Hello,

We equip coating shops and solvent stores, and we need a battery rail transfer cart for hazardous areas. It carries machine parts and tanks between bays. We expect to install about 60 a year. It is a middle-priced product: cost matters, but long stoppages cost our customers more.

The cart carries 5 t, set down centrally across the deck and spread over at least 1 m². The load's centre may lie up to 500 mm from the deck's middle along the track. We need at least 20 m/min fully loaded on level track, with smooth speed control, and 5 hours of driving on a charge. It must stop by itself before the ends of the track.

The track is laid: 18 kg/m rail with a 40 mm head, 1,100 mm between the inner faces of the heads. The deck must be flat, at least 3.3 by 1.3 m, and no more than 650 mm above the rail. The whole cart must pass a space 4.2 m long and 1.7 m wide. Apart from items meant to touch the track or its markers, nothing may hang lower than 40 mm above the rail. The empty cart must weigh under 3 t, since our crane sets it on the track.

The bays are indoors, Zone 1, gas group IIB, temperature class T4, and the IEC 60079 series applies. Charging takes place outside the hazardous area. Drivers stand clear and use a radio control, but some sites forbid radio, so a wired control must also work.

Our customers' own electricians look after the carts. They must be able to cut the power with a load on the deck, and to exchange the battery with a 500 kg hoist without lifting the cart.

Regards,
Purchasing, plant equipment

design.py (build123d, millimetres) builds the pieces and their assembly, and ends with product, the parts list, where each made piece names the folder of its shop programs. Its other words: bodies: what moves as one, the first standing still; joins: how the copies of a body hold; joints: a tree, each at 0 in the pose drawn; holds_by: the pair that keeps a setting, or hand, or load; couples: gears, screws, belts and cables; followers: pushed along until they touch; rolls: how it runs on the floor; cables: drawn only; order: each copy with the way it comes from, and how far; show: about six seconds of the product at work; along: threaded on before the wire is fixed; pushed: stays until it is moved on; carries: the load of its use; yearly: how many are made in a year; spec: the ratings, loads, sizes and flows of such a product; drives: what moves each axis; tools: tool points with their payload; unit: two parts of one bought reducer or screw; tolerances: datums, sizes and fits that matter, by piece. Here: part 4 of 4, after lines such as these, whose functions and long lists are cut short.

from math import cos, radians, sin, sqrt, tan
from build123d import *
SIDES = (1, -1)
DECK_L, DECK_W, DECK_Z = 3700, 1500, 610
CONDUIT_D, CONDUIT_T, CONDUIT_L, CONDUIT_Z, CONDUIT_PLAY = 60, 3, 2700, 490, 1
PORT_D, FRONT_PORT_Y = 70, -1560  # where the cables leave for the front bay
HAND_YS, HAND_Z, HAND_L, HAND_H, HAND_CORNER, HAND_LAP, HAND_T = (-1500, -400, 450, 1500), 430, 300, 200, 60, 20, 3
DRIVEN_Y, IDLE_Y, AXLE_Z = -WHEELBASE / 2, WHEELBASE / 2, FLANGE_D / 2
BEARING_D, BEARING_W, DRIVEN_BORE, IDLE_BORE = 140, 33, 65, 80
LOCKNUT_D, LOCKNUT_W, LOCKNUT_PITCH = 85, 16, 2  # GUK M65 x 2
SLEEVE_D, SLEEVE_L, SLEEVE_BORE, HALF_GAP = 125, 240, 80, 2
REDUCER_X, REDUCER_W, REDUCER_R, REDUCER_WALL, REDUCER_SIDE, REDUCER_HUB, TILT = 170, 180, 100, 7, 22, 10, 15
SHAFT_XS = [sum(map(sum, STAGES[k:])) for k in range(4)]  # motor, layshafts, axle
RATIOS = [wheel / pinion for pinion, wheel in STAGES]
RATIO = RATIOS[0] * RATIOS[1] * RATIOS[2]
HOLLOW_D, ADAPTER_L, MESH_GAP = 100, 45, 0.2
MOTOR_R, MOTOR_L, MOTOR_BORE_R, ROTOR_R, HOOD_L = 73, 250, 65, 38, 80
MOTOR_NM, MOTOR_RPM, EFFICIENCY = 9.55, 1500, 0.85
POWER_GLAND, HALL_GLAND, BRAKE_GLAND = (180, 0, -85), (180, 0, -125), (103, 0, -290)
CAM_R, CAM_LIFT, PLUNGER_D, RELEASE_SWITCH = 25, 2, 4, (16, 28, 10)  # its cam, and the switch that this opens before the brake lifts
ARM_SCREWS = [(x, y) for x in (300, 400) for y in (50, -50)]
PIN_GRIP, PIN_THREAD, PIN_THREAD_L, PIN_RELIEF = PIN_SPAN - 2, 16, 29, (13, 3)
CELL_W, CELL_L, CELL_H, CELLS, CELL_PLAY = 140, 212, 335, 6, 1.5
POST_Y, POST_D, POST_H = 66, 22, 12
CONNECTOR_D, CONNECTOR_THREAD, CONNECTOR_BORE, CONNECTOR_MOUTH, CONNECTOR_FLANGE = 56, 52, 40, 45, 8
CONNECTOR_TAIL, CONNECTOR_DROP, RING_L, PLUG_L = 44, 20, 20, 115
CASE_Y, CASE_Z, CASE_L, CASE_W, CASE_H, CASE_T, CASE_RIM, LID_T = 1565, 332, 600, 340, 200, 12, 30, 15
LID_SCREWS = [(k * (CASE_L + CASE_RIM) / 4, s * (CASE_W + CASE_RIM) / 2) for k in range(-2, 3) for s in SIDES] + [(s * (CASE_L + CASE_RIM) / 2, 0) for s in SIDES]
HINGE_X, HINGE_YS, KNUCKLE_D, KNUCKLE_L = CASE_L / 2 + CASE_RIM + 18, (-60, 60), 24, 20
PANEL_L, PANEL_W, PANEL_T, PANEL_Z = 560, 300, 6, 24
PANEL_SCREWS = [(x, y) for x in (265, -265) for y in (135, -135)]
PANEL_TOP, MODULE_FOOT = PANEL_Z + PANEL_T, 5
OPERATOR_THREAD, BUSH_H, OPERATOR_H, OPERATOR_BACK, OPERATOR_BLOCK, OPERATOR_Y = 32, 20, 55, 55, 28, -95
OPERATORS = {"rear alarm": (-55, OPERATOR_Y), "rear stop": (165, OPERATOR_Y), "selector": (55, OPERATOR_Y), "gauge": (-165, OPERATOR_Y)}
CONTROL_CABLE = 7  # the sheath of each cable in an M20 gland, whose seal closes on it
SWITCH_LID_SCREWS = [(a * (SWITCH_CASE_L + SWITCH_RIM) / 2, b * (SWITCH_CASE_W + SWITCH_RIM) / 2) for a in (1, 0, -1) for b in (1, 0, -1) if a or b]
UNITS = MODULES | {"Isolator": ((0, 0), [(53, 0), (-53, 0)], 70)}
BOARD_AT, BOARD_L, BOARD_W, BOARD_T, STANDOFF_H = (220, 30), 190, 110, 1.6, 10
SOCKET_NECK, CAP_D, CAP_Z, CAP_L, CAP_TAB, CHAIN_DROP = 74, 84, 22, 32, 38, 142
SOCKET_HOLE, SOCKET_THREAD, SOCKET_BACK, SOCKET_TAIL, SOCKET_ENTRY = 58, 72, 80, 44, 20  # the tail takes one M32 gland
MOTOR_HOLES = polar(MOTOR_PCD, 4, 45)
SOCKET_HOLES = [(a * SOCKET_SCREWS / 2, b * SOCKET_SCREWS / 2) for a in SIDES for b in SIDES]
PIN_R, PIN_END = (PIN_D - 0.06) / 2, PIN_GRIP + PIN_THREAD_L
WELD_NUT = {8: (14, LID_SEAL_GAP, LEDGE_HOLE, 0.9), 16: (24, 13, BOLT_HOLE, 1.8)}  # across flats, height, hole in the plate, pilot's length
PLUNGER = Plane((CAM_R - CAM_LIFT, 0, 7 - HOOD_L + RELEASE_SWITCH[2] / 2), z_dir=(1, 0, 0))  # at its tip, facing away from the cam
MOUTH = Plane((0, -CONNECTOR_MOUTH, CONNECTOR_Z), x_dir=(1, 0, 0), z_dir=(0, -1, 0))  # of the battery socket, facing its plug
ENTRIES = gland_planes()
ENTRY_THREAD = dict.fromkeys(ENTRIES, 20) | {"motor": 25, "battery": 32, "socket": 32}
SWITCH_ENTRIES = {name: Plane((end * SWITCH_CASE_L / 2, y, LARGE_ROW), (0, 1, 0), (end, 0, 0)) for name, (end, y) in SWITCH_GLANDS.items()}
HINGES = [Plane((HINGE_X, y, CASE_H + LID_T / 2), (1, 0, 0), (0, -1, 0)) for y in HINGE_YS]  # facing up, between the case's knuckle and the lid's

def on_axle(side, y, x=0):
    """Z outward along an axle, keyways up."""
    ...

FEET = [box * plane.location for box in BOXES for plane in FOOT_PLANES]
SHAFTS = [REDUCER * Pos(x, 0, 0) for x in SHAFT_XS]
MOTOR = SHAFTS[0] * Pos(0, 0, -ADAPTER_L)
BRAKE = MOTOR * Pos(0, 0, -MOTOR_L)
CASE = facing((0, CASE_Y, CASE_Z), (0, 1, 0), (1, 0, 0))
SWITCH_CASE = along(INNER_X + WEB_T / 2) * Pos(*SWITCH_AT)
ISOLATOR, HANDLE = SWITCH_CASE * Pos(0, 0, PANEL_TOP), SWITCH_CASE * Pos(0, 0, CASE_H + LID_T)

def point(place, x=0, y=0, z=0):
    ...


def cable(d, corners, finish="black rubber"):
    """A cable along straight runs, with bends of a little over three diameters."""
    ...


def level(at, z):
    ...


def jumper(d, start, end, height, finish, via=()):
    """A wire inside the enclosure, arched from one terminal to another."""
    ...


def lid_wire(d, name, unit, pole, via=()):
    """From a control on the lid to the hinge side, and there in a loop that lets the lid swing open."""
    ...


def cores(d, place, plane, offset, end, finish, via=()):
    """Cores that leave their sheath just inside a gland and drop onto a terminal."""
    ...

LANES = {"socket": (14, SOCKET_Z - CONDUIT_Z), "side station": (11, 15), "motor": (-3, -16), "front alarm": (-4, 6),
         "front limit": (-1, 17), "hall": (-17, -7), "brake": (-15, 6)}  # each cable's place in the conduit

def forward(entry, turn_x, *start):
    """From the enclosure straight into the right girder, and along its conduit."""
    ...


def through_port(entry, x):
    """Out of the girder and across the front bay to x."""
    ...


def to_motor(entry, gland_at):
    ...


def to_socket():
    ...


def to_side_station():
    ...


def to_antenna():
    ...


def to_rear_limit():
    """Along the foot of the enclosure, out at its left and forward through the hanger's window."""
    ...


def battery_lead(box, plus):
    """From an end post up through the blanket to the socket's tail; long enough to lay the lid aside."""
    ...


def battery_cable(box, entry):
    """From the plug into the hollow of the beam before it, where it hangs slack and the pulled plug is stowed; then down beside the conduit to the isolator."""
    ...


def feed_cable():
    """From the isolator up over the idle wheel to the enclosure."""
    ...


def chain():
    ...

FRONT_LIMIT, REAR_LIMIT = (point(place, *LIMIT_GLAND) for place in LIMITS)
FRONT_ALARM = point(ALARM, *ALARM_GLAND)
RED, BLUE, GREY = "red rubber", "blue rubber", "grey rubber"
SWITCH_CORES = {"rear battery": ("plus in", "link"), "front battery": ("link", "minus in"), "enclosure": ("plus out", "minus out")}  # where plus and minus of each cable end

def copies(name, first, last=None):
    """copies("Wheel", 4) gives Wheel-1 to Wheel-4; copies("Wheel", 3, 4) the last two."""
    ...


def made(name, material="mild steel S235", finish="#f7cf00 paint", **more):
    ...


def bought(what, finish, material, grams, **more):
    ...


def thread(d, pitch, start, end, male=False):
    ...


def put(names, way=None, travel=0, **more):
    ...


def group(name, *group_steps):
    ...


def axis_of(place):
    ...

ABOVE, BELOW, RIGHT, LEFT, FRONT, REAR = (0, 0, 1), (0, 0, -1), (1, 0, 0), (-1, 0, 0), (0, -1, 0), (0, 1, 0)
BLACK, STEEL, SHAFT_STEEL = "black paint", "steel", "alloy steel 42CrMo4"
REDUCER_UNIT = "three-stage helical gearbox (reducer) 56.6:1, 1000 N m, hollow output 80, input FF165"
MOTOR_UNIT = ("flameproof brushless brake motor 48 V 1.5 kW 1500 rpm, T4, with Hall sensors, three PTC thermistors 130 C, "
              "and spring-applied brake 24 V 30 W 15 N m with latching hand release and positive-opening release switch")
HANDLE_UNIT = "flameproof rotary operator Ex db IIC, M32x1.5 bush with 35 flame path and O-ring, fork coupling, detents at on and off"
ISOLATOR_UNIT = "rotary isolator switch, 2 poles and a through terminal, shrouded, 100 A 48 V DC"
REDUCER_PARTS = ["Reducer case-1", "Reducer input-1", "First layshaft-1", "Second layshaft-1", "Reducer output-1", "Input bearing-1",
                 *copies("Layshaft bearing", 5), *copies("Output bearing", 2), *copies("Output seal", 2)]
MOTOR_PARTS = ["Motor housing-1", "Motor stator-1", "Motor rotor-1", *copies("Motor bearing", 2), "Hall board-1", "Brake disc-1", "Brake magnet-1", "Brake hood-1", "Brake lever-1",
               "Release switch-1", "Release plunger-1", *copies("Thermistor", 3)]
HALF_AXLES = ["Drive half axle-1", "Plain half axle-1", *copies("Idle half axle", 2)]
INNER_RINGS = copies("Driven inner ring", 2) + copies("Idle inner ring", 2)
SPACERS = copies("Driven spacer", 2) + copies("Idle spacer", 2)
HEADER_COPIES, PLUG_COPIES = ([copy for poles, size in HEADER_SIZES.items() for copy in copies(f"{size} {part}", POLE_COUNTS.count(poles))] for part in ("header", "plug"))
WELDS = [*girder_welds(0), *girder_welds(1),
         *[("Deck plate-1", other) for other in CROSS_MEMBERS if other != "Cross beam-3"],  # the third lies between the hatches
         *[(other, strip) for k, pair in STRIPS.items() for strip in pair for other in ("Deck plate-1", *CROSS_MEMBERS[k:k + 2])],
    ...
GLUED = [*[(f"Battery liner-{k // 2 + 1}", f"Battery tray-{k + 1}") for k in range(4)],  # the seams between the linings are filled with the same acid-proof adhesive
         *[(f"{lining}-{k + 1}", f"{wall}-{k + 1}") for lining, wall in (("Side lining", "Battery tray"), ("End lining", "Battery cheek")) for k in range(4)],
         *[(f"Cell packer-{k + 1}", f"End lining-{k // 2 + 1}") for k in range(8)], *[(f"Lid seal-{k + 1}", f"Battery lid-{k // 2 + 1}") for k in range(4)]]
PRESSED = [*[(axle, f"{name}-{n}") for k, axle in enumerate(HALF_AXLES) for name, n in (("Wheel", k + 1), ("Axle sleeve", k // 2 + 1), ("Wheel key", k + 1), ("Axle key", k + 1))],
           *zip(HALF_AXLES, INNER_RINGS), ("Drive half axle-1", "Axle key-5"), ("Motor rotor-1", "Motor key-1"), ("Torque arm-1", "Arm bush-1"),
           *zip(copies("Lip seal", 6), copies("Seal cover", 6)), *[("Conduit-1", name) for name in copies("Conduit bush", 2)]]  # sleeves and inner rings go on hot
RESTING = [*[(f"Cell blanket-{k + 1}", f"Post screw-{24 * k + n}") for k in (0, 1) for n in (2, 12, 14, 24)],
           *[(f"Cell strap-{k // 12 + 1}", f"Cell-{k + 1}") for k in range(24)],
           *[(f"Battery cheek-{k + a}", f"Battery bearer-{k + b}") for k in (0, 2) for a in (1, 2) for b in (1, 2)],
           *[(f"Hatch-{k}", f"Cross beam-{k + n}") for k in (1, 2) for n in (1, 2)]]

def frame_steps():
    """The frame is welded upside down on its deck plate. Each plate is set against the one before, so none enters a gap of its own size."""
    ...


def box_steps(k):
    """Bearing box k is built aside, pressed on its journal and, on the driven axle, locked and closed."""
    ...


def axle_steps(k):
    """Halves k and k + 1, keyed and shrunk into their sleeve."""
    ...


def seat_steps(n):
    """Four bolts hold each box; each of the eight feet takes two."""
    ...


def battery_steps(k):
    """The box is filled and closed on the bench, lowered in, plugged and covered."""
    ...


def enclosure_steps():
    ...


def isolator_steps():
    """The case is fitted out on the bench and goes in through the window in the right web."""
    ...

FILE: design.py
ORDER = [
    *frame_steps(),
    put(copies("Grommet", 2) + copies("Port grommet", 2), LEFT, 30), put("Edge trim-1", LEFT, 30), put(copies("Grommet", 3, 5), FRONT, 30),
    *[put(f"Conduit bush-{k}", path=[[0, y - end * CONDUIT_L / 2, 0], [220, 0, 0]]) for k, end, y in ((1, 1, HAND_YS[-1]), (2, -1, HAND_YS[0]))],
    put("Limit switch-1", LEFT, 60), put(copies("Fitting screw", 9, 10), LEFT, 60), put("Limit switch-2", RIGHT, 60), put(copies("Fitting screw", 11, 12), RIGHT, 60),
    group("driven wheelset", *axle_steps(0), put("Axle key-5", ABOVE, 30), put(REDUCER_PARTS, RIGHT, 620),
          group("arm", put("Torque arm-1"), put("Arm bush-1", RIGHT, 40)), put("@arm", RIGHT, 60), put(copies("Large lock washer", 4), RIGHT, 50), put(copies("Arm screw", 4), RIGHT, 50),
          group("motor", put(MOTOR_PARTS), put("Motor key-1", point(MOTOR, x=1) - point(MOTOR), 20)), put("@motor", LEFT, 80),
          put(copies("Small lock washer", 4), LEFT, 20), put(copies("Motor screw", 4), LEFT, 50),
          put("Reducer spacer-1", RIGHT, 380), *box_steps(0), *box_steps(1), *[put(f"Shim-{n + 1}", axis_of(FEET[n]), 20) for n in range(4)]),
    put("@driven wheelset", BELOW, 400),
    group("idle wheelset", *axle_steps(2), *box_steps(2), *box_steps(3), *[put(f"Shim-{n + 1}", axis_of(FEET[n]), 20) for n in range(4, 8)]),
    put("@idle wheelset", BELOW, 400),
    *[step for n in range(8) for step in seat_steps(n)],
    put("Torque pin-1", path=[[-100, 0, 0], [0, 0, -320]]), put("Pin washer-1", RIGHT, 35), put("Pin nut-1", RIGHT, 30),
    put("Alarm-1", BELOW, 320), put(copies("Alarm screw", 4), BELOW, 300),
    *enclosure_steps(), *isolator_steps(), put(copies("Earthing braid", 2), REAR, 40), put(copies("Spring washer", 57, 58), REAR, 40), put(copies("Earth screw", 2), REAR, 60),
    put(["Side station-1", "Antenna-1"], RIGHT, 80), put(copies("Fitting screw", 5, 8), RIGHT, 80),
    group("socket", put("Socket-1"), put("Socket gland-2", REAR, 40)), put("@socket", FRONT, 140), put(copies("Fitting screw", 4), FRONT, 70), put("Socket cap-1", FRONT, 40),
    put(copies("Hand cover", 4), RIGHT, 80), put(copies("Hand cover screw", 16), RIGHT, 80),
    *battery_steps(0), *battery_steps(1), put("Deck mat-1", ABOVE, 50),
]


def turning(k):
    """What turns with halves k and k + 1."""
    return [*HALF_AXLES[k:k + 2], *INNER_RINGS[k:k + 2], *SPACERS[k:k + 2], f"Axle sleeve-{k // 2 + 1}",
            *[copy for name in ("Wheel", "Wheel key", "Axle key") for copy in copies(name, k + 1, k + 2)]]


def operator_piece(what, finish, grams):
    return bought(what, finish, "aluminium A380", grams, threads=[thread(OPERATOR_THREAD, 1.5, (0, 0, 0), (0, 0, -LID_T), male=True)])


def weld_nut_piece(d, finish, grams):
    _, height, _, pilot = WELD_NUT[d]
    return bought(f"hexagon weld nut DIN 929 M{d}", finish, "cold-heading steel C10C", grams, threads=[thread(d, {8: 1.25, 16: 2}[d], (0, 0, -pilot), (0, 0, height))])


def shaft_joint(name, place):
    return {"name": name, "type": "hinge", "on": "frame", "moves": name, "at": list(point(place)), "axis": [1, 0, 0]}


product = {
    "name": "Explosion-proof battery rail transfer cart, 5 t",
    "yearly": 60,
    "pieces": {
        **made("Deck plate"), **made("Deck mat", "rubber CR", "black rubber"), **made("Front plate"), **made("Rear plate"),
        **made("Right web"), **made("Left web"), **made("Ported web"), **made("Inner web"), **made("Middle flange"), **made("End flange"), **made("Diaphragm"),
        **made("Conduit"), **made("Cross beam"), **made("Deck strip"), **made("Lifting rib"), **made("Side rib"), **made("Crown rib"),
        **made("V seat"), **made("Torque lug"), **made("Hanger"), **made("Cable guide"), **made("Alarm shelf"),
        **made("Battery bearer"), **made("Hatch"), **made("Hatch rib"), **made("Hand cover"),
        **made("Drive half axle", SHAFT_STEEL, BLACK), **made("Plain half axle", SHAFT_STEEL, BLACK), **made("Idle half axle", SHAFT_STEEL, BLACK),
        **made("Axle sleeve", "steel C45", "blackened steel"), **made("Wheel", SHAFT_STEEL, "#2e2a24 paint"),  # wheels of cast steel ZG42CrMo
        **made("Driven spacer", "steel C45", STEEL), **made("Idle spacer", "steel C45", STEEL), **made("Reducer spacer", finish="blackened steel"),
        **made("Bearing box", "ductile iron", BLACK), **made("Blind cover", "cast iron", BLACK), **made("Seal cover", "cast iron", BLACK),
        **made("Gasket", "card", "grey card"), **made("Locating ring", finish=STEEL), **made("Shim", "stainless steel 304", STEEL),
        **made("Torque arm", finish=BLACK), **made("Torque pin", "steel C45", "zinc steel", threads=[thread(PIN_THREAD, 2, (0, 0, PIN_GRIP + PIN_RELIEF[1]), (0, 0, PIN_END), male=True)]),
        **made("Battery tray", finish=BLACK), **made("Battery cheek", finish=BLACK), **made("Battery lid", finish=BLACK), **made("Battery liner", "rubber EPDM", "black rubber"),
        **made("Lid ledge", finish=BLACK), **made("Vent collar", finish=BLACK), **made("Vent cap", finish=BLACK), **made("Lid seal", "foam", "black foam"),
        **made("Side lining", "rubber EPDM", "black rubber"), **made("End lining", "rubber EPDM", "black rubber"), **made("Cell packer", "rubber EPDM", "black rubber"),
        **made("Cell strap", "PP", "white plastic"), **made("Cell link", "copper", "tin"), **made("Cell blanket", "rubber EPDM", "black rubber"),
        **made("Mounting panel", finish="zinc steel"), **made("Relay board", "FR4", "green plastic"),

        "Axle key": bought("parallel key DIN 6885 A 22x14x90", STEEL, "steel C45", 205),
        "Wheel key": bought("parallel key DIN 6885 A 20x12x80", STEEL, "steel C45", 143),
        "Motor key": bought("parallel key DIN 6885 A 8x7x40", STEEL, "steel C45", 17),
        "Driven outer ring": bought("spherical roller bearing 21313, 65x140x33", STEEL, "bearing steel 100Cr6", 900),
        "Driven inner ring": bought("spherical roller bearing 21313, 65x140x33", STEEL, "bearing steel 100Cr6", 1600),
        "Idle outer ring": bought("spherical roller bearing 22216, 80x140x33", STEEL, "bearing steel 100Cr6", 900),
        "Idle inner ring": bought("spherical roller bearing 22216, 80x140x33", STEEL, "bearing steel 100Cr6", 1200),
        "Bearing nut": bought("self-locking bearing nut GUK M65x2", "zinc steel", "steel C45", 270, threads=[thread(DRIVEN_BORE, LOCKNUT_PITCH, (0, 0, 0), (0, 0, LOCKNUT_W))]),
        "Lip seal": bought("radial shaft seal DIN 3760 90x110x12", "black rubber", "rubber NBR", 60),
        "Grease nipple": bought("grease nipple DIN 71412 C M10x1", "zinc steel", "steel C45", 14, threads=[thread(10, 1, (0, 0, 0), (0, 0, -5.5), male=True)]),
        "Arm bush": bought("rubber-metal bush 20x45x20/30", "black rubber", "rubber NR", 110),
        "Grommet": bought("grommet 22x32x8", "black rubber", "rubber EPDM", 8), "Edge trim": bought("edge trim for 8 mm plate, 860 long", "black rubber", "rubber EPDM", 50),
        "Port grommet": bought("grommet 62x70x8", "black rubber", "rubber EPDM", 18),
        "Conduit bush": bought("push-in end bush for 60x3 conduit", "black rubber", "rubber EPDM", 10),
        # screws without a lock washer or lock nut are set with thread locker
        "Spring washer": bought("spring washer DIN 127 M8", "blackened steel", "spring steel", 2),
        "Small lock washer": bought("wedge-lock washer M10", "zinc steel", "steel C45", 2), "Large lock washer": bought("wedge-lock washer M12", "zinc steel", "steel C45", 3),
        "Cover screw": {"bought": "ISO4017 M8x25", "finish": "blackened steel"}, "Seat bolt": {"bought": "ISO4762 M16x65", "finish": "blackened steel"},
        "Seat washer": {"bought": "ISO7089 M16", "finish": "blackened steel"},
        "Seat nut": weld_nut_piece(16, "#f7cf00 paint", 29), "Ledge nut": weld_nut_piece(8, BLACK, 5),
        "Hinge pin": bought("shoulder screw ISO 7379 10x20 M8", "stainless steel", "stainless steel 304", 26, threads=[thread(8, 1.25, (0, 0, 0), (0, 0, -13), male=True)]),
        "Motor screw": {"bought": "ISO4762 M10x30"}, "Arm screw": {"bought": "ISO4762 M12x40"}, "Pin washer": {"bought": "ISO7089 M16"}, "Pin nut": {"bought": "ISO7040 M16"},
        "Isolator bolt": {"bought": "ISO4762 M8x25"}, "Isolator lid screw": {"bought": "ISO4762 M8x30"}, "Isolator screw": {"bought": "ISO4762 M5x16"},
        "Post screw": {"bought": "ISO4017 M10x16"},
        "Connector screw": {"bought": "ISO4762 M5x10"}, "Battery lid bolt": {"bought": "ISO4017 M8x16"}, "Enclosure bolt": {"bought": "ISO4762 M12x30"},
        "Lid screw": {"bought": "ISO4762 M10x30"}, "Panel screw": {"bought": "ISO4762 M6x16"}, "Module screw": {"bought": "ISO4762 M5x10"},
        "Board screw": {"bought": "ISO4762 M3x6"}, "Fitting screw": {"bought": "ISO4762 M5x12", "finish": "stainless steel"}, "Alarm screw": {"bought": "ISO4762 M6x16"},
        "Earth screw": {"bought": "ISO4017 M8x16"}, "Hand cover screw": {"bought": "ISO4762 M5x12", "finish": "stainless steel"},

        "Reducer case": bought(REDUCER_UNIT, "#3b6a8c paint", "cast iron", 44000,
                               threads=[thread(10, 1.5, (SHAFT_XS[0] + x, y, -ADAPTER_L), (SHAFT_XS[0] + x, y, 18 - ADAPTER_L)) for x, y in MOTOR_HOLES]
                               + [thread(12, 1.75, (x, y, REDUCER_W), (x, y, REDUCER_W - 19)) for x, y in ARM_SCREWS]),
        **{name: bought(REDUCER_UNIT, STEEL, "case-hardening steel 16MnCr5", grams)
           for name, grams in (("Reducer input", 1000), ("First layshaft", 6800), ("Second layshaft", 10100), ("Reducer output", 10900))},
        **{name: bought(REDUCER_UNIT, STEEL, "bearing steel 100Cr6", grams) for name, grams in (("Layshaft bearing", 130), ("Input bearing", 190), ("Output bearing", 830))},
        "Output seal": bought(REDUCER_UNIT, "black rubber", "rubber NBR", 70),
        "Motor housing": bought(MOTOR_UNIT, "#3b6a8c paint", "cast iron", 19000), "Brake hood": bought(MOTOR_UNIT, "#3b6a8c paint", "cast iron", 2600),
        "Motor stator": bought(MOTOR_UNIT, "copper", "electrical steel M400-50A", 8500), "Motor rotor": bought(MOTOR_UNIT, STEEL, "steel C45", 4800),
        "Motor bearing": bought(MOTOR_UNIT, STEEL, "bearing steel 100Cr6", 130), "Hall board": bought(MOTOR_UNIT, "green plastic", "FR4", 30),
        "Brake disc": bought(MOTOR_UNIT, "dark grey plastic", "bakelite", 250), "Brake magnet": bought(MOTOR_UNIT, "zinc steel", "mild steel S235", 3400),
        "Brake lever": bought(MOTOR_UNIT, "zinc steel", "steel C45", 480), "Thermistor": bought(MOTOR_UNIT, "blue plastic", "PTFE", 1),
        "Release switch": bought(MOTOR_UNIT, "black plastic", "PBT-GF30 V0", 8), "Release plunger": bought(MOTOR_UNIT, "red plastic", "PBT-GF30 V0", 1),

        "Cell": bought("maintenance-free gel lead-acid traction cell Ex eb, 2 V 250 Ah, 212x140x335", "grey plastic", "PP", 19000,
                       threads=[thread(10, 1.5, (0, s * POST_Y, CELL_H + POST_H), (0, s * POST_Y, CELL_H + POST_H - 18)) for s in SIDES]),
        "Battery fuse": bought("encapsulated bolted fuse Ex mb IIC, 100 A 80 V DC", "white plastic", "copper", 160),
        "Battery socket": bought("flameproof angled flange socket Ex db eb IIC, 2 poles, 120 A, shrouded sleeves, sealed flange", "grey paint", "aluminium A380", 800,
                                 threads=[thread(CONNECTOR_THREAD, 2, MOUTH.origin, MOUTH.offset(RING_L).origin, male=True)]
                                 + [thread(5, 0.8, (x, y, 0), (x, y, CONNECTOR_FLANGE)) for x, y in SOCKET_HOLES]),
        "Battery plug": bought("flameproof plug Ex db IIC, 2 poles, 120 A, keyed, with coupling ring and gland", "grey paint", "aluminium A380", 600,
                               threads=[thread(CONNECTOR_THREAD, 2, (0, 0, 0), (0, 0, RING_L))]),
        "Cable lug": bought("crimp cable lug 16 mm2 M10", "copper", "copper", 18),
        "Enclosure": bought("flameproof enclosure Ex d IIB 600x340x200", "grey paint", "aluminium A356", 21000,
                            threads=[thread(10, 1.5, (x, y, CASE_H), (x, y, CASE_H - LID_T)) for x, y in LID_SCREWS]
                            + [thread(6, 1, (x, y, PANEL_Z), (x, y, CASE_T)) for x, y in PANEL_SCREWS]
                            + [thread(8, 1.25, plane.origin, plane.offset(-KNUCKLE_L).origin) for plane in HINGES]
                            + [thread(ENTRY_THREAD[name], 1.5, plane.origin, plane.origin - plane.z_dir * CASE_T) for name, plane in ENTRIES.items()]),
        "Enclosure lid": bought("hinged flameproof lid Ex d IIB 660x400, four M32 entries", "grey paint", "aluminium A356", 11000,
                                threads=[thread(OPERATOR_THREAD, 1.5, (x, y, LID_T), (x, y, 0)) for x, y in OPERATORS.values()]),
        "Isolator case": bought("flameproof enclosure Ex db IIB+H2 200x160x200, three M32 entries", "grey paint", "aluminium A356", 6000,
                                threads=[thread(8, 1.25, (x, y, CASE_H), (x, y, CASE_H - LID_T)) for x, y in SWITCH_LID_SCREWS]
                                + [thread(5, 0.8, (x, y, PANEL_TOP), (x, y, CASE_T)) for x, y in UNITS["Isolator"][1]]
                                + [thread(32, 1.5, plane.origin, plane.origin - plane.z_dir * CASE_T) for plane in SWITCH_ENTRIES.values()]),
        "Isolator lid": bought("flameproof lid Ex db IIB+H2 240x200, one M32 entry", "grey paint", "aluminium A356", 1900,
                               threads=[thread(OPERATOR_THREAD, 1.5, (0, 0, LID_T), (0, 0, 0))]),
        # barrier glands are filled with compound round the cores, as IEC 60079-14 asks on cables under 3 m
        "Gland": bought("flameproof barrier cable gland Ex db IIC M20x1.5, for cables of 4 to 8.5 mm", "brass", "brass C360", 90,
                        threads=[thread(20, 1.5, (0, 0, 0), (0, 0, -CASE_T), male=True)]),
        "Motor gland": bought("flameproof cable gland M25x1.5", "brass", "brass C360", 130, threads=[thread(25, 1.5, (0, 0, 0), (0, 0, -CASE_T), male=True)]),
        "Battery gland": bought("flameproof barrier cable gland Ex db IIC M32x1.5, for cables of 17 to 20.5 mm", "brass", "brass C360", 210,
                                threads=[thread(32, 1.5, (0, 0, 0), (0, 0, -CASE_T), male=True)]),
        "Socket gland": bought("flameproof barrier cable gland M32x1.5", "brass", "brass C360", 220, threads=[thread(32, 1.5, (0, 0, 0), (0, 0, -CASE_T), male=True)]),
        "Antenna": bought("flameproof low-profile antenna 433 MHz for metal walls", "black plastic", "PA6-GF30", 250),
        "Terminal block": bought("power terminal block, 2 ways, 125 A", "grey plastic", "PA6-GF30 V0", 320),
        "Main fuse": bought("fuse 80 A 80 V DC in its holder", "white plastic", "PBT-GF30 V0", 180),
        "Charge fuse": bought("fuse 40 A 80 V DC in its holder", "white plastic", "PBT-GF30 V0", 110),
        "Control fuse": bought("fuse 6 A 80 V DC in its holder", "white plastic", "PBT-GF30 V0", 90),
        "Isolator": bought(ISOLATOR_UNIT, "dark grey plastic", "PA6-GF30 V0", 510), "Isolator hub": bought(ISOLATOR_UNIT, "red plastic", "PA6-GF30 V0", 10),
        "Contactor": bought("DC contactor 100 A 48 V with mirror contact, coil 24 V 10 W", "black plastic", "PBT-GF30 V0", 450),
        "Charge contactor": bought("DC contactor, 2 poles, 60 A 48 V, with mirror contact, coil 24 V 6 W", "black plastic", "PBT-GF30 V0", 400),
        "Safety relay": bought("safety relay 24 V 2.5 W, two channels with cross-fault detection, monitored start, three force-guided outputs 6 A (4 A DC-13)",
                               "yellow plastic", "PC V0", 260),
        "Thermistor relay": bought("PTC thermistor trip relay 24 V 1 W, certified for Ex motors, with open- and short-circuit detection", "grey plastic", "PC V0", 130),
        "Precharge resistor": bought("aluminium-clad resistor 470 ohm 25 W", "aluminium", "aluminium 6063-T6", 40),
        "Motor controller": bought("brushless traction controller 48 V, 50 A rated, 100 A peak, with settable current limits, 0-10 V speed input, ramps, regenerative braking, "
                                   "a logic supply input (KSI, 36 to 60 V, 0.15 A) separate from its power link, "
                                   "and drivers for contactor, brake and alarm", "aluminium", "aluminium A380", 2100),
        "Converter": bought("DC converter 48 V to 24 V 5 A with input fuse", "aluminium", "aluminium A380", 420),
        "Radio receiver": bought("radio remote receiver 24 V 2 W, two monitored stop contacts (PL d), three relay outputs and a 0-10 V speed output",
                                 "yellow plastic", "ABS V0", 240),
        "Standoff": bought("hexagon spacer M3x10, male and female", "brass", "brass C360", 2,
                           threads=[thread(3, 0.5, (0, 0, 0), (0, 0, -6), male=True), thread(3, 0.5, (0, 0, STANDOFF_H), (0, 0, STANDOFF_H - 7))]),
        "Small header": bought("PCB header MCV 1.5/2-G-3.81, 8 A", "green plastic", "PA6 V0", 1),
        "Middle header": bought("PCB header MCV 1.5/4-G-3.81, 8 A", "green plastic", "PA6 V0", 2),
        "Large header": bought("PCB header MCV 1.5/8-G-3.81, 8 A", "green plastic", "PA6 V0", 3),
        "Long header": bought("PCB header MCV 1.5/12-G-3.81, 8 A", "green plastic", "PA6 V0", 4),
        "Small plug": bought("keyed plug MC 1.5/2-ST-3.81, 8 A", "green plastic", "PA6 V0", 2),
        "Middle plug": bought("keyed plug MC 1.5/4-ST-3.81, 8 A", "green plastic", "PA6 V0", 3),
        "Large plug": bought("keyed plug MC 1.5/8-ST-3.81, 8 A", "green plastic", "PA6 V0", 6),
        "Long plug": bought("keyed plug MC 1.5/12-ST-3.81, 8 A", "green plastic", "PA6 V0", 9),
        "Socket": bought("flameproof flange socket Ex db IIB, M32 entry, with shrouded sleeves: 2 x 40 A, 2 pilots that part first, 13 control contacts and earth",
                         "#2b2622 paint", "aluminium A380", 750,
                         threads=[thread(SOCKET_THREAD, 2, (0, 0, CAP_Z), (0, 0, CAP_Z + CAP_L - 8), male=True),
                                  thread(32, 1.5, (0, 0, -SOCKET_BACK), (0, 0, SOCKET_ENTRY - SOCKET_BACK))]),
        "Socket cap": bought("bridging screw cap M72x2 with two linked pins and chain", "brass", "brass C360", 600, threads=[thread(SOCKET_THREAD, 2, (0, 0, 0), (0, 0, CAP_L - 8))]),
        "Handle bush": operator_piece(HANDLE_UNIT, "yellow paint", 110), "Isolator handle": bought(HANDLE_UNIT, "red paint", "stainless steel 304", 400),
        "Charge gauge": operator_piece("flameproof battery gauge 48 V, M32x1.5", "dark grey paint", 220),
        "Stop button": operator_piece("flameproof emergency stop button 24 V 6 A, latching, two break contacts, M32x1.5", "red paint", 180),
        "Selector": operator_piece("flameproof selector switch 24 V 6 A, 3 poles, radio - off - pendant, M32x1.5", "black paint", 160),
        "Rear beacon": operator_piece("flameproof sounder beacon 24 V 6 W, M32x1.5", "#e8701a plastic", 300),
        "Side station": bought("flameproof station with latching emergency stop button 24 V 6 A, two break contacts, and flashing beacon 3 W", "red paint", "aluminium A380", 750),
        "Limit switch": bought("flameproof roller limit switch 24 V 6 A", "grey paint", "aluminium A380", 450),
        "Alarm": bought("flameproof sounder beacon 24 V 6 W 115 dB", "red plastic", "aluminium A380", 1600),
        "Earthing braid": bought("copper earthing braid 25x3, 255 long", "copper", "copper", 110),
    },
    "bodies": {
        "frame": ["Deck plate-1"],
        "driven axle": [*turning(0), "Axle key-5", "Reducer output-1", "Reducer spacer-1", *copies("Bearing nut", 2)],
        "idle axle": turning(2),
        "second layshaft": ["Second layshaft-1"],
        "first layshaft": ["First layshaft-1"],
        "motor": ["Motor rotor-1", "Motor key-1", "Brake disc-1", "Reducer input-1"],
        "isolator": ["Isolator handle-1"],
        "switch": ["Isolator hub-1"],
        "brake release": ["Brake lever-1"],
        "release switch": ["Release plunger-1"],
    },
    "joins": [*[[a, b, "weld"] for a, b in WELDS],  # MAG fillet welds
              *[[a, b, "press"] for a, b in PRESSED], *[[name, "Relay board-1", "solder"] for name in HEADER_COPIES],
              *[[a, b, "press"] for a, b in zip(PLUG_COPIES, HEADER_COPIES)],  # the plugs are held by latches of their own, and pull out by hand
              *[[a, b, "rests"] for a, b in RESTING],
              ["Deck mat-1", "Deck plate-1", "glue"],  # behind the hatches only: the front part lies by its weight, and rolls back for service
              *[[a, b, "glue"] for a, b in GLUED]],
    "joints": [shaft_joint("driven axle", on_axle(1, DRIVEN_Y)), shaft_joint("idle axle", on_axle(1, IDLE_Y)),
               shaft_joint("second layshaft", SHAFTS[2]), shaft_joint("first layshaft", SHAFTS[1]), shaft_joint("motor", SHAFTS[0]),
               {"name": "isolator", "type": "hinge", "on": "frame", "moves": "isolator", "at": list(point(HANDLE)), "axis": [1, 0, 0],
                "range": [0, 100], "holds_by": ["Handle bush-1", "Isolator handle-1"]},
               {"name": "switch", "type": "hinge", "on": "frame", "moves": "switch", "at": list(point(ISOLATOR)), "axis": [1, 0, 0],
                "range": [0, 95], "holds_by": ["Isolator-1", "Isolator hub-1"]},
               shaft_joint("brake release", MOTOR * Pos(0, 0, -MOTOR_L - HOOD_L)) | {"range": [0, 60], "holds_by": ["Brake hood-1", "Brake lever-1"]},
               {"name": "release switch", "type": "slide", "on": "frame", "moves": "release switch", "at": list(point(BRAKE * PLUNGER.location)),
                "axis": list(axis_of(BRAKE * PLUNGER.location)), "range": [0, CAM_LIFT + 1]}],
    "followers": [{"joint": "switch", "between": ["Isolator hub-1", "Isolator handle-1"], "pushed": True},
                  {"joint": "release switch", "between": ["Release plunger-1", "Brake lever-1"], "toward": -1}],
    "couples": [
        {"follows": "second layshaft", "drive": "driven axle", "ratio": -RATIOS[2], "between": ["Second layshaft-1", "Reducer output-1"], "unit": True},
        {"follows": "first layshaft", "drive": "second layshaft", "ratio": -RATIOS[1], "between": ["First layshaft-1", "Second layshaft-1"], "unit": True},
        {"follows": "motor", "drive": "first layshaft", "ratio": -RATIOS[0], "between": ["Reducer input-1", "First layshaft-1"], "unit": True},
    ],
    "drives": [{"joint": "driven axle", "by": ["Motor stator-1", "Motor rotor-1"], "rated": round(MOTOR_NM * RATIO * EFFICIENCY),
                "peak": round(2 * MOTOR_NM * RATIO * EFFICIENCY), "speed": round(6 * MOTOR_RPM / RATIO), "brake": True}],
    "rolls": {"along": [0, 1, 0], "wheels": [["driven axle", "Wheel-1"], ["idle axle", "Wheel-3"]], "driven_by": "driven axle"},
    "tools": [{"on": "Deck plate-1", "at": [0, 0, DECK_Z], "payload_kg": 5000}],
    # The 5 t are spread over 1 m2 or more, with their centre within 500 of the deck's middle along the track. The worst wheel then takes 25.7 kN,
    # the driven axle keeps 24 kN, and the cart would tip only with the centre 1300 out.
    "carries": [{"on": ["Deck plate-1", *copies("Hatch", 2)], "newtons": 49000}],

    # 48 V rail, not earthed: two closed boxes of 12 cells, 250 Ah, each with a potted 100 A fuse and a flameproof plug > 2 x 16 mm2 each > isolator's case, whose
    #   through terminal puts them in series > isolator, both poles > enclosure: terminal block > 80 A fuse > contactor > controller, all in 16 mm2.
    #   With the handle on the right side off, nothing in the enclosure is fed, and the controller's link runs down through the converter; the load stays on the deck.
    #   Behind a 6 A fuse, ahead of the contactor: converter, gauge, the controller's logic supply (KSI, 0.15 A, by a 1.5 mm2 wire of its own),
    #   and 470 ohm that precharges only the link's capacitors. The logic wakes with the isolator, and closes the contactor once it is enabled and its link is up.
    #   Motor: controller U V W and bonding core by 4 x 10 mm2. The controller's limits are set to the motor's 37 A, and 75 A for 10 s.
    #   A 7-core brings the Hall sensors to the controller's 5 V input; its last pair runs on from the winding's three PTCs to the thermistor relay.
    #   Socket: one round cable, 3 x 6 + 15 x 0.5 mm2, with a barrier gland at each end.
    #   Charging, 30 A, outside the hazardous area: socket > charge contactor, both poles > 40 A fuse > load side of the 80 A fuse.
    #   Only the charger feeds that contactor's coil, by the two pilots: with no charger plugged in, the charging sleeves are dead.
    # 24 V rail: converter, 5 A > relay board, fused 4 A; 2.8 A with everything on.
    #   Interlocks, in series with the safety relay's supply: brake release switch (in the brake's 4-core) > thermistor relay > charge contactor's mirror contact.
    #   Two stop channels, each: safety relay > rear button > side button > selector > a stop contact of the chosen station, radio or pendant > safety relay.
    #   The radio's contacts also open when its link is lost. Its first channel passes the link in the socket's cap, and the pendant's channels close only
    #   through the pendant. The charger's plug has neither, so while it is in, live or dead, no station can start.
    #   The start key is fed from behind its station's stop contact, through the main contactor's mirror contact, and counts only when let go:
    #   an open stop, a stuck key, a welded contactor or a fault in one channel bars the start. The other station is dead behind diodes.
    #   The safety relay's three outputs, each two force-guided contacts in series, feed the controller's enable with the three alarms (0.6 A),
    #   the contactor's coil (0.4 A) and the brake (1.25 A): any break cuts the drive and drops the brake.
    #   Travel keys > that direction's limit switch > K1 or K2, each barring the other > controller. Speed, 0 to 25 m/min: 0 to 10 V from the station's lever.
    #   The controller switches the returns of contactor, alarms and brake: it warns for 2 s, lifts the brake, ramps at 0.25 m/s2 (0.6 kN empty, on 2 kN
    #   of grip; 350 to stop, so the limit cams must trip with 500 left between end plate and track stop), and lets the brake fall at standstill.
    "cables": [
        *[battery_lead(box, plus) for box in (0, 1) for plus in (0, 1)],
        battery_cable(0, "front battery"), battery_cable(1, "rear battery"), feed_cable(),
        *[cores(9, SWITCH_CASE, SWITCH_ENTRIES[entry], (4.5 * side, 0), ("Isolator", pole), finish)
          for entry, poles in SWITCH_CORES.items() for side, pole, finish in zip(SIDES, poles, (RED, BLUE))],
        jumper(9, ("Terminal block", "plus"), ("Main fuse", "in"), 105, RED),
        jumper(9, ("Main fuse", "out"), ("Contactor", "in"), 130, RED),
        jumper(9, ("Contactor", "out"), ("Motor controller", "plus"), 130, RED),
        jumper(9, ("Terminal block", "minus"), ("Motor controller", "minus"), 145, BLUE),
        cores(9, CASE, ENTRIES["socket"], (4, 0), ("Charge contactor", "in"), "black rubber"),
        cores(6, CASE, ENTRIES["socket"], (-4, -3), ("board", "pendant"), GREY),
        cores(3, CASE, ENTRIES["socket"], (-4, 4), ("board", "cap link"), GREY),
        jumper(6, ("Charge contactor", "plus"), ("Charge fuse", "in"), 120, RED),
        jumper(6, ("Charge fuse", "out"), ("Contactor", "in"), 145, RED, [(-100, 95)]),
        jumper(6, ("Charge contactor", "minus"), ("Motor controller", "minus"), 130, BLUE),
        jumper(3, ("Contactor", "in"), ("Control fuse", "in"), 115, RED),
        jumper(3, ("Control fuse", "out"), ("Converter", "plus"), 85, RED),
        jumper(3, ("Control fuse", "out"), ("Motor controller", "logic"), 125, RED, [(-100, -35)]),
        jumper(3, ("Motor controller", "minus"), ("Converter", "minus"), 110, BLUE, [(-100, -20)]),
        jumper(3, ("Converter", "plus"), ("Precharge resistor", "in"), 85, RED),
        jumper(3, ("Precharge resistor", "out"), ("Contactor", "out"), 115, RED),
        jumper(5, ("Converter", "out"), ("board", "supply"), 100, GREY, [(-90, -100), (0, -100), (30, -70), (160, -60)]),
        jumper(5, ("board", "contactor"), ("Contactor", "coil"), 120, GREY, [(125, -42)]),
        jumper(5, ("board", "charge interlock"), ("Charge contactor", "mirror"), 117, GREY),
        jumper(6, ("board", "controller"), ("Motor controller", "command"), 110, GREY),
        jumper(7, ("board", "radio"), ("Radio receiver", "out"), 115, GREY),
        jumper(7, ("board", "safety"), ("Safety relay", "board"), 170, GREY),
        jumper(5, ("board", "thermistor"), ("Thermistor relay", "board"), 180, GREY),
        jumper(3, ("Motor controller", "hall"), ("Thermistor relay", "sensor"), 154, GREY),
        *[lid_wire(d, name, "board", name) for d, name in ((5, "rear alarm"), (5, "rear stop"), (7, "selector"))],
        lid_wire(5, "gauge", "Converter", "plus", [(120, 130, 160), (-90, -25, 160)]),
        cable(CONTROL_CABLE, to_antenna()),
        cable(16, [*forward("motor", 540, "Motor controller", "motor"), *to_motor("motor", POWER_GLAND)], "orange rubber"),
        cable(CONTROL_CABLE, [*forward("hall", 490, "Motor controller", "hall", [(180, -75, 112)]), *to_motor("hall", HALL_GLAND)]),
        cable(CONTROL_CABLE, [*forward("brake", 530, "board", "brake"), *to_motor("brake", BRAKE_GLAND)]),
        cable(18, [*forward("socket", 670), *to_socket()]),
        cable(CONTROL_CABLE, [*forward("side station", 550, "board", "side station"), *to_side_station()]),
        cable(CONTROL_CABLE, [*forward("front alarm", 490, "board", "front alarm"), *through_port("front alarm", FRONT_ALARM.X), (FRONT_ALARM.X, FRONT_PORT_Y, FRONT_ALARM.Z), FRONT_ALARM]),
        cable(CONTROL_CABLE, [*forward("front limit", 600, "board", "front limit"), *through_port("front limit", FRONT_LIMIT.X - 20),
                  level(FRONT_LIMIT, CONDUIT_Z + LANES["front limit"][1]), FRONT_LIMIT]),
        cable(CONTROL_CABLE, to_rear_limit()),
        chain(),
    ],
    # H6/t6, as at the wheels: 0.05 of interference at the least keeps the half axles from working in their sleeve
    "tolerances": {"Axle sleeve": {"features": [{"at": [0, 0, 0], "d": SLEEVE_BORE, "size": "H6", "ra": 0.8}]}},
    "order": ORDER,
    "show": [{"move": {"driven axle": 400}, "seconds": 2.8}, {"light": True, "seconds": 0.4}, {"move": {"driven axle": 0}, "seconds": 2.8}],
    "spec": {"size": [DECK_W, None, DECK_Z], "grams": 2450000, "volts": 48, "watts": 1500, "run_hours": 5,
             "loads": [{"joint": "driven axle", "newton_metres": 460}]},
}
